Hand-over after the visit to the bedroom and outdoor chain.

They want a low folding table for people who eat, read or work sitting up in bed. Customers will also use it on the floor and at camp sites. They expect to sell 20,000 a year.

What they need:
- Room for a laptop or a breakfast for one, with a mug beside it: at least 600 x 350 mm. The surface should be easy to wipe, with no fixings showing, and plates and pens shouldn't soon dent it.
- Top surface 260 to 330 mm above the bed. The user's legs go underneath, so leave a clear opening at least 200 mm high and 500 mm wide.
- It stands across a 900 mm single mattress.
- Folded, it slides under a bed or onto their shelf: no more than 800 x 450 x 70 mm.
- 3 kg at most.
- It carries 15 kg, spread over the top or stacked at one end. People will also pull a pair of legs hard against the end of its travel; allow 120 N by hand, either way.
- It opens and folds without tools, and there should be nothing a half-awake user can forget to do. Moving the legs should take less than 10 N, yet they must not drop out while the table is carried.
- Daily use for three years without any adjustment, in dry heated bedrooms and damp tents, with spilled drinks.
- No rocking on a flat floor.

Their range is sold on renewable, plant-based materials, and they want that to show.

The maker is a medium-sized furniture factory with sawing, planing, CNC machining, pressing, assembly and spraying. It has the usual suppliers of timber, board, metalwork, mouldings, springs and hardware.

## Design

**What the bed and the lap ask for**

The table straddles the user's thighs, so its long side runs across the mattress and its legs belong at the short ends. Nothing may cross the opening between them.

I design for 200 N where the brief asks 15 kg, or 147 N, and put all of it on one pair of legs: 100 N per foot. For the hand pull I take 150 N at the feet, 75 N per leg.

**Legs that lean past the vertical**

Vertical legs would be shorter, but the foot would stand right under its pivot. Any sideways push could then start to fold it, so it would need a latch or stay, which a sleepy user can forget. I let each leg swing past the vertical against a fixed stop, so weight on the top holds it open.

The lean is 23.5 degrees. The foot's centre then stands 262 x sin 23.5 = 104 mm outboard of the pivot, and the pivot is 256 mm above the bed. Dragging the table can begin to fold the leading legs only when friction at the feet exceeds about 104 / 256 = 0.41. At 10 degrees that limit would be 0.17. At 30 degrees, the same height needs 277 mm from pivot to foot centre; opposing feet would collide when folded, and the open feet would span 893 mm of a 900 mm mattress.

**Folding both pairs into one layer**

Each pair of legs is joined by a stretcher into an H-shaped frame. Both frames fold flat inside a four-sided apron, feet toward the middle. Each reaches 278 mm from its pivot, and the pivots are 584 mm apart, which leaves 28 mm between the feet.

This sets the table's length. A 600 mm top with the same overhang and pivot inset would bring the pivots to 524 mm, and the frames would overlap by 32 mm. At this lean, legs short enough to leave the same gap would put the top at 262 mm, with 205 mm of leg room. Both are within 5 mm of the minimum, and feet sinking into a soft mattress would use that up. Nesting one frame inside the other would need two frame widths. I therefore choose a 660 x 360 mm top on a 656 x 354 mm apron.

The rails are 48 mm high with the pivots at half height. The leg's head is rounded to 16 mm about the pivot, so it passes 8 mm below the top throughout the swing.

**Bamboo, and a top that stays flat**

The buyer's range points to wood or bamboo. Three-ply pine at about 0.5 g/cm³ would save some 0.43 kg on the top, but it dents easily. I choose laminated bamboo at 0.7 g/cm³, with a bending strength of at least 85 MPa.

The top is a 9 mm board of three crossed plies. At 700 x 400 x 12 mm it would weigh 2.35 kg and bring the table to 3.6 kg, 0.6 kg over the limit. Its corners are rounded to 4 mm, so that they still cover the apron's. A board with all its grain one way would change width against the end rails: 1 % over 354 mm is 3.5 mm, which slotted fixings would have to allow. The crossed board hardly moves, so it can be glued to all four rails. Four hidden 6 x 25 mm dowels also tie it to the end rails. They enter 5 mm, in holes 6 mm deep, leaving 3 mm above and a clean face.

**Stops cut into the apron**

The open leg's outer edge meets the lower inner edge of the end rail. A square edge would dig in, so it is bevelled to the leg's angle, 3.9 mm wide by 8.9 mm high. The leg's flat edge, 6 mm wide between its roundings, bears along 9.7 mm.

The stop acts only about 28 mm from the pivot. In use it takes 100 N x 104 / 28 = 370 N per leg. The hand pull gives 75 N x 262 / 28, about 700 N, or 12 MPa on the bevel.

This pushes the end rail off the apron. If the end rails simply lapped the long rails, about 560 mm² of end grain would be pulled straight apart. A mitre gives about 690 mm² around its dowel holes, plus three 5 x 15 mm dowels square through it. The hand pull puts 640 N on each corner, about 20 mm below mid-height: 0.9 MPa direct and 2.4 MPa from the offset. I allow about 4 MPa for the glue line, to be tested.

All four rails share the bevelled section, so it meets cleanly in the mitres. On the long rails it leads the frames in during assembly.

**Legs and stretchers**

Legs are 32 x 12 mm. The hand pull bends one by 75 N x 234 mm = 17.5 N m at the stop, about 9 MPa. The foot is round, so it meets the floor in the same way if the angle varies slightly.

The stretcher is 25 x 10 mm. Pulled at mid-length with 150 N, it sees 11.4 N m across its thin side, about 31 MPa. Its whole section is glued 8 mm into each leg. Open, it clears the bed by about 50 mm.

**Drag that survives dry winters**

A lock nut with a plastic washer is the simple pivot, but it clamps 24 mm of wood with almost no spring travel, so a little shrinkage frees it. I use a 7 mm sleeve nut as a smooth pin, with a coil spring under its head. An M5 screw tightens onto the sleeve's end, so the sleeve's length sets the spring.

The spring is squeezed from 17.5 to 13.4 mm: 54 N/mm x 4.1 mm = 221 N. It presses a nylon bush's flange against the rail. With assumed friction of 0.3 at the flange and 0.15 at the spring, a frame's drag is 2 x 221 N x (0.3 x 5.6 + 0.15 x 5 mm) = 1.07 N m, or 5 N at the stretcher. The frame's own weight asks 0.2 kg x 9.81 x 0.15 m = 0.3 N m. If the stack shrinks by 0.75 mm, 181 N remains.

**Making 20,000 a year**

Sawing, planing and routing suit this number without moulds.
- The top is routed from below, then turned for its upper edge.
- Rails are planed and bevelled as one bar, mitred on the saw, edge-rounded on the router and drilled for dowels in a jig. Each long rail gets both pivot holes in one router set-up, since 1 mm of error there shifts the lean by about 2 degrees.
- One leg shape serves all four places. Its bush hole and mortise are cut in one set-up.
- Stretchers are planed with rounded edges and sawn to length; the mortise corners match.

Clear lacquer covers exposed faces, with glue faces left bare. Springs are coiled to order and plated. Screws, sleeve nuts, bushes, washers and dowels are bought.

**Building it upside down**

Glue each stretcher between two legs and press in the bushes. Join each long rail to one end rail, then close the two halves along the diagonal. Glue the apron to the upturned top on its dowels. Lower in the frames, push each sleeve nut with its spring and washer through from inside, and tighten the screw from outside.

**Check against the brief**

- **Surface:** met; 660 x 360 mm, flat and lacquered for wiping, no fixings on its face. Dent resistance is to be tested.
- **Height:** met on a firm surface, 289 mm for 260 to 330 mm. On a mattress it isn't shown: the feet may sink by 29 mm at most. Their sinking under 15 kg is to be measured; if it is more, they must be made broader.
- **Leg room:** met on a firm surface; 232 mm high under the apron and 570 mm wide at its narrowest below it. Sinking may take 32 mm of the height.
- **Mattress:** met; 825 mm over the feet.
- **Folded size:** met, 660 x 360 x 57 mm.
- **Mass:** not shown yet; about 2.74 kg of the 3 kg, before the additions below. The top is 0.7 x 2.13 dm³ = 1.49 kg of this. Its stiffness is to be tested and the whole table weighed, as those additions and any denser bamboo have only 0.26 kg to share.
- **15 kg and hand pull:** to be tested, especially the corners once strengthened as below, dents at the stops and the rails' pivot holes, where the leg hangs beside the rail. Folded, the feet stop against the top close to the long rails.
- **Opening without tools:** met; the frames swing by hand on their pins.
- **Nothing to forget:** missed in one respect. There is no latch to set, but the drag can hold a frame short of the vertical, and it then folds under load. The user must pull each frame out to its stop. An over-centre spring on each frame must instead carry it out to the stop, and hold it when folded. It has to replace most of the drag to stay under 10 N, which is to be worked out.
- **Moving force and carrying:** 5 N calculated, or 6.6 N where the hand also lifts the frame's weight; friction is to be tested. The bush's 0.1 mm press fit can close its 0.1 mm of play on the pin, and damp swells nylon, so its bore is to be worked out. With the over-centre springs, both this force and the hold on a carried table are to be worked out again.
- **Three years, damp and spills:** to be tested.
- **Rocking:** to be tested on assembled tables.
- **Plant-based look:** met; top, apron and frames are bamboo.

Three weak spots remain. Dragging the table lengthwise on a grippy surface can start to fold the leading frame. Each frame needs a catch that snaps in by itself at the open stop and is released by hand. It must also stand the 150 N hand pull, from a user who forgets to release it; its strength is to be worked out. About 23 kg on the very edge of a long side tips it, since the top overhangs the feet there by 19 mm: 2.74 kg x 161 / 19. With the 39 mm overhang of a 400 mm wide top, about 12 kg would be enough: 2.91 kg x 161 / 39. The brief's 15 kg doesn't tip the 360 mm wide table, but the buyer must be asked whether people will lean on that edge. A hard pull on one foot alone loads one corner more than the shared pull I checked: up to 2 x 3.3 = 6.6 MPa, over the 4 MPa I allow. The mitre joint must be made larger or reinforced.

The model that follows has no over-centre springs, catches or stronger corners. All three hold up its release, since a table that folds can scald its user.

design.py (build123d, millimetres) builds the pieces and their assembly, and ends with product, the parts list, where each made piece names the folder of its shop programs. Its other words: bodies: what moves as one, the first standing still; joins: how the copies of a body hold; joints: a tree, each at 0 in the pose drawn; holds_by: the pair that keeps a setting, or hand, or load; lifted: off the floor for this move; stops: copies that meet at the end of a range; springs: their two ends; order: each copy with the way it comes from, and how far; show: about six seconds of the product at work; carries: the load of its use; yearly: how many are made in a year; spec: the ratings, loads, sizes and flows of such a product.

FILE: design.py
"""Folding bamboo bed table: a top on a mitred apron, and two leg frames that open past the vertical."""

import math

from build123d import *


# Top: a three-ply bamboo board with a crossed core, so it hardly moves across its width
TOP_L = 660
TOP_W = 360
TOP_T = 9
TOP_CORNER_R = 4  # still covers the apron's corners
TOP_EDGE_R = 3
EASE_R = 2  # underside of the top, lower edges and corners of the apron

# Apron: four mitred lengths of one planed bar, whose lower inner edge is bevelled to the legs' splay
APRON_L = 656
APRON_W = 354
RAIL_H = 48
RAIL_T = 12

# Dowels square through each mitre: with its glue they take the push of the legs
MITRE_DOWEL_D = 5
MITRE_DOWEL_L = 15
MITRE_DOWELS, MITRE_DOWEL_PITCH = 3, 12
MITRE_DOWEL_INSET = 9.5  # from the outer faces
MITRE_HOLE_DEPTH = 8

# Dowels between end rails and top; all four rails are glued to it along their length
DOWEL_D = 6
DOWEL_L = 25
DOWEL_CHAMFER = 1
DOWEL_FLUTES = 12
DOWEL_FLUTE_R = 0.4
DOWEL_IN_TOP = 5
DOWEL_ROOM = 1  # for glue, at each end
DOWEL_PITCH = 256

# Leg frames
SPLAY = 23.5  # past the vertical
PIVOT_INSET = 36  # from the apron's end, at half the rail's height
PIVOT_HOLE_D = 7.2  # in the rail, for the sleeve nut
BUSH_HOLE_D = 8.9  # in the leg, tight on the bush
LEG_SPAN = 262  # pivot to the centre of the foot
LEG_W = 32
LEG_T = 12
LEG_EDGE_R = 3
STRETCHER_AT = 208  # from the pivot
STRETCHER_W = 25
STRETCHER_T = 10
STRETCHER_EDGE_R = 4
MORTISE_DEPTH = 8  # takes the stretcher's whole section, and its floor sets the frame's width
GLUE_GAP = 0.2

# Pivot screw, ISO 7380 M5, with thread lock: it is tightened onto the end of the sleeve nut, and nothing is adjusted
SCREW_D = 5
SCREW_L = 16
HEAD_D = 9.5
HEAD_H = 2.75
HEAD_RIM = 0.4
HEAD_FLAT_D = 3.8
HEAD_DOME_R = 5
SOCKET_AF = 3
SOCKET_DEPTH = 2

# Sleeve nut, M5: its smooth barrel is the pivot pin, through leg and rail
SLEEVE_D = 7
SLEEVE_L = 40
SLEEVE_CHAMFER = 0.3
SLEEVE_THREAD_L = 20
SLEEVE_HEAD_D = 14
SLEEVE_HEAD_T = 1.8
SLEEVE_HEAD_R = 1
SLEEVE_SOCKET_AF = 4
SLEEVE_SOCKET_DEPTH = 3.5

# Nylon bush in the leg: its flange spaces the leg from the rail, and is the friction face
BUSH_BORE = 7.1
BUSH_D = 9
BUSH_L = 12
BUSH_CHAMFER = 0.4
FLANGE_D = 15
FLANGE_T = 1

# Washer, DIN 125, and friction spring between the leg and the sleeve nut's head
# At 54 N/mm the spring presses with 220 N: about 5 N at the stretcher moves a frame, whose weight asks 1.5 N.
# Half a millimetre of shrinkage, bedding or planing error changes that by an eighth.
WASHER_BORE = 7.4
WASHER_D = 14
WASHER_T = 1.6
SPRING_D = 12
SPRING_WIRE = 2
SPRING_COILS = 3
SPRING_FREE = 17.5

# Worked out
SIN, COS = math.sin(math.radians(SPLAY)), math.cos(math.radians(SPLAY))
PIVOT_X = APRON_L / 2 - PIVOT_INSET
PIVOT_Z = LEG_W / 2 + LEG_SPAN * COS
TOP_Z = PIVOT_Z + RAIL_H / 2  # underside of the top
LEG_OUTER_Y = APRON_W / 2 - RAIL_T - FLANGE_T
LEG_INNER_Y = LEG_OUTER_Y - LEG_T
STRETCHER_L = 2 * (LEG_INNER_Y + MORTISE_DEPTH)
SLEEVE_HEAD_Y = APRON_W / 2 - SLEEVE_L
SPRING_L = LEG_INNER_Y - WASHER_T - SLEEVE_HEAD_Y
STOP_W = (LEG_W / 2 + RAIL_H / 2 * SIN) / COS - (PIVOT_INSET - RAIL_T)  # the bevel on which the open leg bears
STOP_H = STOP_W * COS / SIN
FOLD = SPLAY + 90 + math.degrees(math.asin((RAIL_H - LEG_W) / 2 / LEG_SPAN))  # until the feet touch the top
TOP_HOLE_DEPTH = DOWEL_IN_TOP + DOWEL_ROOM
RAIL_HOLE_DEPTH = DOWEL_L - DOWEL_IN_TOP + DOWEL_ROOM
DOWEL_AT = [-DOWEL_PITCH / 2, DOWEL_PITCH / 2]
DOWEL_PLACES = [(end * (APRON_L - RAIL_T) / 2, y) for end in (-1, 1) for y in DOWEL_AT]
RAIL_SECTION = [(RAIL_H / 2, 0), (RAIL_H / 2, RAIL_T), (STOP_H - RAIL_H / 2, RAIL_T), (-RAIL_H / 2, RAIL_T - STOP_W), (-RAIL_H / 2, 0)]

ON_BASE = (Align.CENTER, Align.CENTER, Align.MIN)
HANGING = (Align.CENTER, Align.CENTER, Align.MAX)


def mitres(length):
    """The two mitre faces of a rail, each with its origin at the middle dowel."""
    return [Plane((end * (length / 2 - MITRE_DOWEL_INSET), 0, MITRE_DOWEL_INSET), x_dir=(0, 1, 0), z_dir=(end, 0, 1)) for end in (-1, 1)]


def mitre_dowel_places(length):
    return [mitre.location * Pos((k - (MITRE_DOWELS - 1) / 2) * MITRE_DOWEL_PITCH, 0) for mitre in mitres(length) for k in range(MITRE_DOWELS)]


def top_dowel_places():
    """In the upper edge of an end rail."""
    return [Plane((x, RAIL_H / 2, RAIL_T / 2), z_dir=(0, 1, 0)).location for x in DOWEL_AT]


def make_top():
    """Underside on z = 0."""
    with BuildPart() as top:
        with BuildSketch():
            RectangleRounded(TOP_L, TOP_W, TOP_CORNER_R)
        extrude(amount=TOP_T)
        fillet(top.edges().group_by(Axis.Z)[-1], TOP_EDGE_R)
        fillet(top.edges().group_by(Axis.Z)[0], EASE_R)
        with Locations(*DOWEL_PLACES):
            Cylinder(DOWEL_D / 2, TOP_HOLE_DEPTH, align=ON_BASE, mode=Mode.SUBTRACT)
    return top.part


def mitred_rail(length):
    """Outer face on z = 0, upper edge toward +y. The bevel stops the legs on an end rail, and leads the frames in on a long rail."""
    with BuildPart() as rail:
        with BuildSketch(Plane.YZ):  # bevel
            Polygon(*RAIL_SECTION, align=None)
        extrude(amount=length / 2, both=True)
        fillet(rail.edges().group_by(Axis.Z)[0].sort_by(Axis.Y)[:-1], EASE_R)
        for mitre in mitres(length):
            split(bisect_by=mitre, keep=Keep.BOTTOM)
        with Locations(*mitre_dowel_places(length)):
            Hole(MITRE_DOWEL_D / 2, MITRE_HOLE_DEPTH)
    return rail.part


def make_long_rail():
    with BuildPart() as rail:
        add(mitred_rail(APRON_L))
        with Locations((-PIVOT_X, 0, RAIL_T), (PIVOT_X, 0, RAIL_T)):
            Hole(PIVOT_HOLE_D / 2)
    return rail.part


def make_end_rail():
    with BuildPart() as rail:
        add(mitred_rail(APRON_W))
        with Locations(*top_dowel_places()):
            Hole(DOWEL_D / 2, RAIL_HOLE_DEPTH)
    return rail.part


def make_leg():
    """Pivot at the origin, foot toward +x, outer face on z = 0."""
    with BuildPart() as leg:
        with BuildSketch(), Locations((LEG_SPAN / 2, 0)):  # the head is round about the pivot
            SlotCenterToCenter(LEG_SPAN, LEG_W)
        extrude(amount=LEG_T)
        fillet(leg.edges().filter_by(Plane.XY), LEG_EDGE_R)
        with Locations((0, 0, LEG_T)):
            Hole(BUSH_HOLE_D / 2)
        with BuildSketch(Plane.XY.offset(LEG_T)), Locations((STRETCHER_AT, 0)):  # blind mortise
            RectangleRounded(STRETCHER_W + GLUE_GAP, STRETCHER_T + GLUE_GAP, STRETCHER_EDGE_R + GLUE_GAP / 2)
        extrude(amount=-MORTISE_DEPTH, mode=Mode.SUBTRACT)
    return leg.part


def make_stretcher():
    """Along z, about its middle."""
    with BuildPart() as stretcher:
        with BuildSketch():
            RectangleRounded(STRETCHER_W, STRETCHER_T, STRETCHER_EDGE_R)
        extrude(amount=STRETCHER_L / 2, both=True)
    return stretcher.part


def make_dowel(d=DOWEL_D, length=DOWEL_L):
    with BuildPart() as dowel:
        Cylinder(d / 2, length)
        chamfer(dowel.edges().filter_by(GeomType.CIRCLE), DOWEL_CHAMFER)
        with PolarLocations(d / 2, DOWEL_FLUTES, start_angle=180 / DOWEL_FLUTES):
            Cylinder(DOWEL_FLUTE_R, length, mode=Mode.SUBTRACT)
    return dowel.part


def make_mitre_dowel():
    return make_dowel(MITRE_DOWEL_D, MITRE_DOWEL_L)


def make_pivot_screw():
    with BuildPart() as screw:
        with BuildSketch(Plane.XZ):
            with BuildLine():
                Polyline((HEAD_FLAT_D / 2, HEAD_H), (0, HEAD_H), (0, -SCREW_L), (SCREW_D / 2, -SCREW_L), (SCREW_D / 2, 0), (HEAD_D / 2, 0), (HEAD_D / 2, HEAD_RIM))
                RadiusArc((HEAD_FLAT_D / 2, HEAD_H), (HEAD_D / 2, HEAD_RIM), HEAD_DOME_R)
            make_face()
        revolve(axis=Axis.Z)
        with BuildSketch(Plane.XY.offset(HEAD_H)):
            RegularPolygon(SOCKET_AF / 2, 6, major_radius=False)
        extrude(amount=-SOCKET_DEPTH, mode=Mode.SUBTRACT)
    return screw.part


def make_sleeve_nut():
    """The head's underside on z = 0, the barrel toward -z."""
    with BuildPart() as nut:
        Cylinder(SLEEVE_HEAD_D / 2, SLEEVE_HEAD_T, align=ON_BASE)
        fillet(nut.edges().group_by(Axis.Z)[-1], SLEEVE_HEAD_R)
        Cylinder(SLEEVE_D / 2, SLEEVE_L, align=HANGING)
        chamfer(nut.edges().group_by(Axis.Z)[0], SLEEVE_CHAMFER)
        with Locations((0, 0, -SLEEVE_L)):
            Cylinder(SCREW_D / 2, SLEEVE_THREAD_L, align=ON_BASE, mode=Mode.SUBTRACT)
        with BuildSketch(Plane.XY.offset(SLEEVE_HEAD_T)):
            RegularPolygon(SLEEVE_SOCKET_AF / 2, 6, major_radius=False)
        extrude(amount=-SLEEVE_SOCKET_DEPTH, mode=Mode.SUBTRACT)
    return nut.part


def make_bush():
    """The friction face on z = 0."""
    with BuildPart() as bush:
        Cylinder(FLANGE_D / 2, FLANGE_T, align=ON_BASE)
        Cylinder(BUSH_D / 2, BUSH_L, align=ON_BASE)
        levels = bush.edges().group_by(Axis.Z)
        chamfer(levels[0] + levels[-1], BUSH_CHAMFER)
        Hole(BUSH_BORE / 2)
    return bush.part


def make_washer():
    with BuildPart() as washer:
        Cylinder(WASHER_D / 2, WASHER_T, align=ON_BASE)
        Hole(WASHER_BORE / 2)
    return washer.part


def make_spring():
    """The room that the coils take, as fitted."""
    with BuildPart() as spring:
        Cylinder(SPRING_D / 2, SPRING_L, align=ON_BASE)
        Hole(SPRING_D / 2 - SPRING_WIRE)
    return spring.part


def rail_place(turn, out):
    """A rail on edge, its outer face `out` from the middle; turn 0 is the front."""
    return Rot(0, 0, turn) * Location(Plane((0, -out, PIVOT_Z), x_dir=(-1, 0, 0), z_dir=(0, 1, 0)))


def pivot_place(end, side, y):
    """On a pivot's axis, y from the middle: x points down the open leg, z toward the middle."""
    return Location(Plane((end * PIVOT_X, side * y, PIVOT_Z), x_dir=(end * SIN, 0, -COS), z_dir=(0, -side, 0)))


PIVOTS = [(-1, -1), (-1, 1), (1, -1), (1, 1)]  # (end, side): left front, left back, right front, right back

if __name__ == "__main__":
    top, long_rail, end_rail, leg, stretcher = make_top(), make_long_rail(), make_end_rail(), make_leg(), make_stretcher()
    dowel, mitre_dowel = make_dowel(), make_mitre_dowel()
    screw, sleeve_nut, bush, washer, spring = make_pivot_screw(), make_sleeve_nut(), make_bush(), make_washer(), make_spring()
    assembly = Compound(children=[
        Pos(0, 0, TOP_Z) * top,  # Top-1
        *[rail_place(turn, APRON_W / 2) * long_rail for turn in (0, 180)],  # Long rail
        *[rail_place(turn, APRON_L / 2) * end_rail for turn in (-90, 90)],  # End rail
        *[Pos(x, y, TOP_Z + DOWEL_IN_TOP - DOWEL_L / 2) * dowel for x, y in DOWEL_PLACES],  # Dowel
        *[rail_place(turn, APRON_W / 2) * place * mitre_dowel for turn in (0, 180) for place in mitre_dowel_places(APRON_L)],  # Mitre dowel
        *[pivot_place(*p, LEG_OUTER_Y) * leg for p in PIVOTS],  # Leg
        *[pivot_place(end, 1, 0) * Pos(STRETCHER_AT, 0, 0) * stretcher for end in (-1, 1)],  # Stretcher
        *[pivot_place(*p, APRON_W / 2) * Rot(180, 0, 0) * screw for p in PIVOTS],  # Pivot screw
        *[pivot_place(*p, SLEEVE_HEAD_Y) * sleeve_nut for p in PIVOTS],  # Sleeve nut
        *[pivot_place(*p, LEG_OUTER_Y + FLANGE_T) * bush for p in PIVOTS],  # Bush
        *[pivot_place(*p, LEG_INNER_Y) * washer for p in PIVOTS],  # Washer
        *[pivot_place(*p, LEG_INNER_Y - WASHER_T) * spring for p in PIVOTS],  # Spring
    ])

DOWELS = [f"Dowel-{n + 1}" for n in range(len(DOWEL_PLACES))]
CORNERS = [("Long rail-1", "End rail-2"), ("Long rail-1", "End rail-1"), ("Long rail-2", "End rail-1"), ("Long rail-2", "End rail-2")]
CORNER_DOWELS = [[f"Mitre dowel-{corner * MITRE_DOWELS + k + 1}" for k in range(MITRE_DOWELS)] for corner in range(len(CORNERS))]


def half_apron_steps(name, corner, way):
    """A long rail with its dowels, and one end rail; way is 1 at the front and -1 at the back."""
    long_rail, end_rail = CORNERS[corner]
    return {"group": name, "steps": [
        {"put": [long_rail]},
        {"put": CORNER_DOWELS[corner - 1], "from": [way, way, 0], "travel": 20},
        {"put": CORNER_DOWELS[corner], "from": [-way, way, 0], "travel": 20},
        {"put": [end_rail], "from": [-way, way, 0], "travel": 20}]}


def frame_steps(name, stretcher, front, back):
    """The frame dries flat, with a rod through both bushes. Its legs spring 0.5 mm under 8 N, which takes up errors of width."""
    return [
        {"group": name, "steps": [
            {"put": [stretcher]},
            *[{"put": [f"{piece}-{n}"], "from": [0, side, 0], "travel": 20} for n, side in ((front, -1), (back, 1)) for piece in ("Leg", "Bush")]]},
        {"put": [f"@{name}"], "from": [0, 0, -1], "travel": 60}]


def pivot_steps(n, side):
    return [
        {"group": f"pin {n}", "steps": [
            {"put": [f"Sleeve nut-{n}"]},
            *[{"put": [f"{piece}-{n}"], "from": [0, side, 0], "travel": 45} for piece in ("Spring", "Washer")]]},
        {"put": [f"@pin {n}"], "from": [0, -side, 0], "travel": 35},
        {"put": [f"Pivot screw-{n}"], "from": [0, side, 0], "travel": 25}]


product = {
    "name": "Folding bamboo bed table",
    "yearly": 20000,
    "pieces": {
        "Top": {"folder": "top", "material": "bamboo", "finish": "bamboo"},  # bamboo plywood of three crossed plies
        "Long rail": {"folder": "long_rail", "material": "bamboo", "finish": "bamboo"},
        "End rail": {"folder": "end_rail", "material": "bamboo", "finish": "bamboo"},
        "Leg": {"folder": "leg", "material": "bamboo", "finish": "bamboo"},
        "Stretcher": {"folder": "stretcher", "material": "bamboo", "finish": "bamboo"},
        "Spring": {"folder": "spring", "material": "spring steel", "finish": "zinc steel"},
        "Dowel": {"bought": "wood dowel 6 x 25, beech, fluted", "material": "beech", "finish": "beech", "grams": 0.47},
        "Mitre dowel": {"bought": "wood dowel 5 x 15, beech, fluted", "material": "beech", "finish": "beech", "grams": 0.17},
        "Pivot screw": {"bought": "ISO7380 M5x16", "finish": "nickel"},
        "Sleeve nut": {"bought": "sleeve nut M5 x 40, flat head 14, hexagon socket 4, steel", "material": "mild steel S235", "finish": "zinc steel", "grams": 10.7,
                       "threads": [{"male": False, "d": SCREW_D, "pitch": 0.8, "from": [0, 0, -SLEEVE_L], "to": [0, 0, SLEEVE_THREAD_L - SLEEVE_L]}]},
        "Bush": {"bought": "flanged plain bush 7 x 9 x 12, flange 15, nylon", "material": "pa66", "finish": "white nylon", "grams": 0.45},
        "Washer": {"bought": "washer DIN 125, 7.4 x 14 x 1.6, zinc steel", "material": "mild steel", "finish": "zinc steel", "grams": 1.39},
    },
    "bodies": {
        "table": ["Top-1"],
        "left frame": ["Leg-1", "Leg-2", "Stretcher-1", "Bush-1", "Bush-2", "Washer-1", "Washer-2"],
        "right frame": ["Leg-3", "Leg-4", "Stretcher-2", "Bush-3", "Bush-4", "Washer-3", "Washer-4"],
    },
    "joins": [
        *[[*rails, "glue"] for rails in CORNERS],
        *[[dowel, rail, "glue"] for dowels, rails in zip(CORNER_DOWELS, CORNERS) for dowel in dowels for rail in rails],
        *[["Top-1", f"{rail}-{n}", "glue"] for rail in ("Long rail", "End rail") for n in (1, 2)],
        *[[dowel, piece, "glue"] for n, dowel in enumerate(DOWELS) for piece in (f"End rail-{n // 2 + 1}", "Top-1")],
        *[[f"Leg-{n}", f"Stretcher-{(n + 1) // 2}", "glue"] for n in (1, 2, 3, 4)],
        *[[f"Bush-{n}", f"Leg-{n}", "press"] for n in (1, 2, 3, 4)],
    ],
    "springs": [
        {"copy": f"Spring-{n}", "from": ["table", [end * PIVOT_X, side * SLEEVE_HEAD_Y, PIVOT_Z]],
         "to": ["left frame" if end < 0 else "right frame", [end * PIVOT_X, side * (SLEEVE_HEAD_Y + SPRING_L), PIVOT_Z]]}
        for n, (end, side) in enumerate(PIVOTS, 1)],
    "joints": [  # both pivots of a frame give its drag, on the flange of the bush and under the spring
        {"name": "fold left", "type": "hinge", "on": "table", "moves": "left frame", "at": [-PIVOT_X, 0, PIVOT_Z], "axis": [0, -1, 0],
         "range": [0, FOLD], "holds_by": ["Bush-1", "Long rail-1"], "lifted": True},
        {"name": "fold right", "type": "hinge", "on": "table", "moves": "right frame", "at": [PIVOT_X, 0, PIVOT_Z], "axis": [0, 1, 0],
         "range": [0, FOLD], "holds_by": ["Bush-3", "Long rail-1"], "lifted": True},
    ],
    "stops": [  # both legs of a frame meet each stop
        {"joint": "fold left", "at": 0, "between": ["Leg-1", "End rail-1"]},
        {"joint": "fold left", "at": FOLD, "between": ["Leg-1", "Top-1"]},
        {"joint": "fold right", "at": 0, "between": ["Leg-3", "End rail-2"]},
        {"joint": "fold right", "at": FOLD, "between": ["Leg-3", "Top-1"]},
    ],
    "order": [
        {"put": ["Top-1"]},
        half_apron_steps("front half", 1, 1),
        half_apron_steps("back half", 3, -1),
        {"group": "apron", "steps": [
            {"put": ["@front half"]},
            {"put": ["@back half"], "from": [1, 1, 0], "travel": 30},
            {"put": DOWELS, "from": [0, 0, 1], "travel": 30}]},
        {"put": ["@apron"], "from": [0, 0, -1], "travel": 30},
        *frame_steps("left frame", "Stretcher-1", 1, 2),
        *frame_steps("right frame", "Stretcher-2", 3, 4),
        *[step for n, (_, side) in enumerate(PIVOTS, 1) for step in pivot_steps(n, side)],
    ],
    "show": [
        {"move": {"fold left": FOLD}, "seconds": 1.5},
        {"move": {"fold right": FOLD}, "seconds": 1.5},
        {"move": {"fold right": 0}, "seconds": 1.5},
        {"move": {"fold left": 0}, "seconds": 1.5},
    ],
    "carries": [{"on": ["Top-1"], "newtons": 200}],
    "spec": {
        "size": [None, TOP_W, 290],
        "grams": 2750,
        "loads": [
            {"on": "Top-1", "newtons": 200, "way": [0, 0, -1], "at": [PIVOT_X, 0, TOP_Z + TOP_T]},  # the whole load over one frame
            {"joint": "fold left", "newtons": 150},  # a hand forces a frame against its stops
            {"joint": "fold right", "newtons": 150},
        ],
    },
}
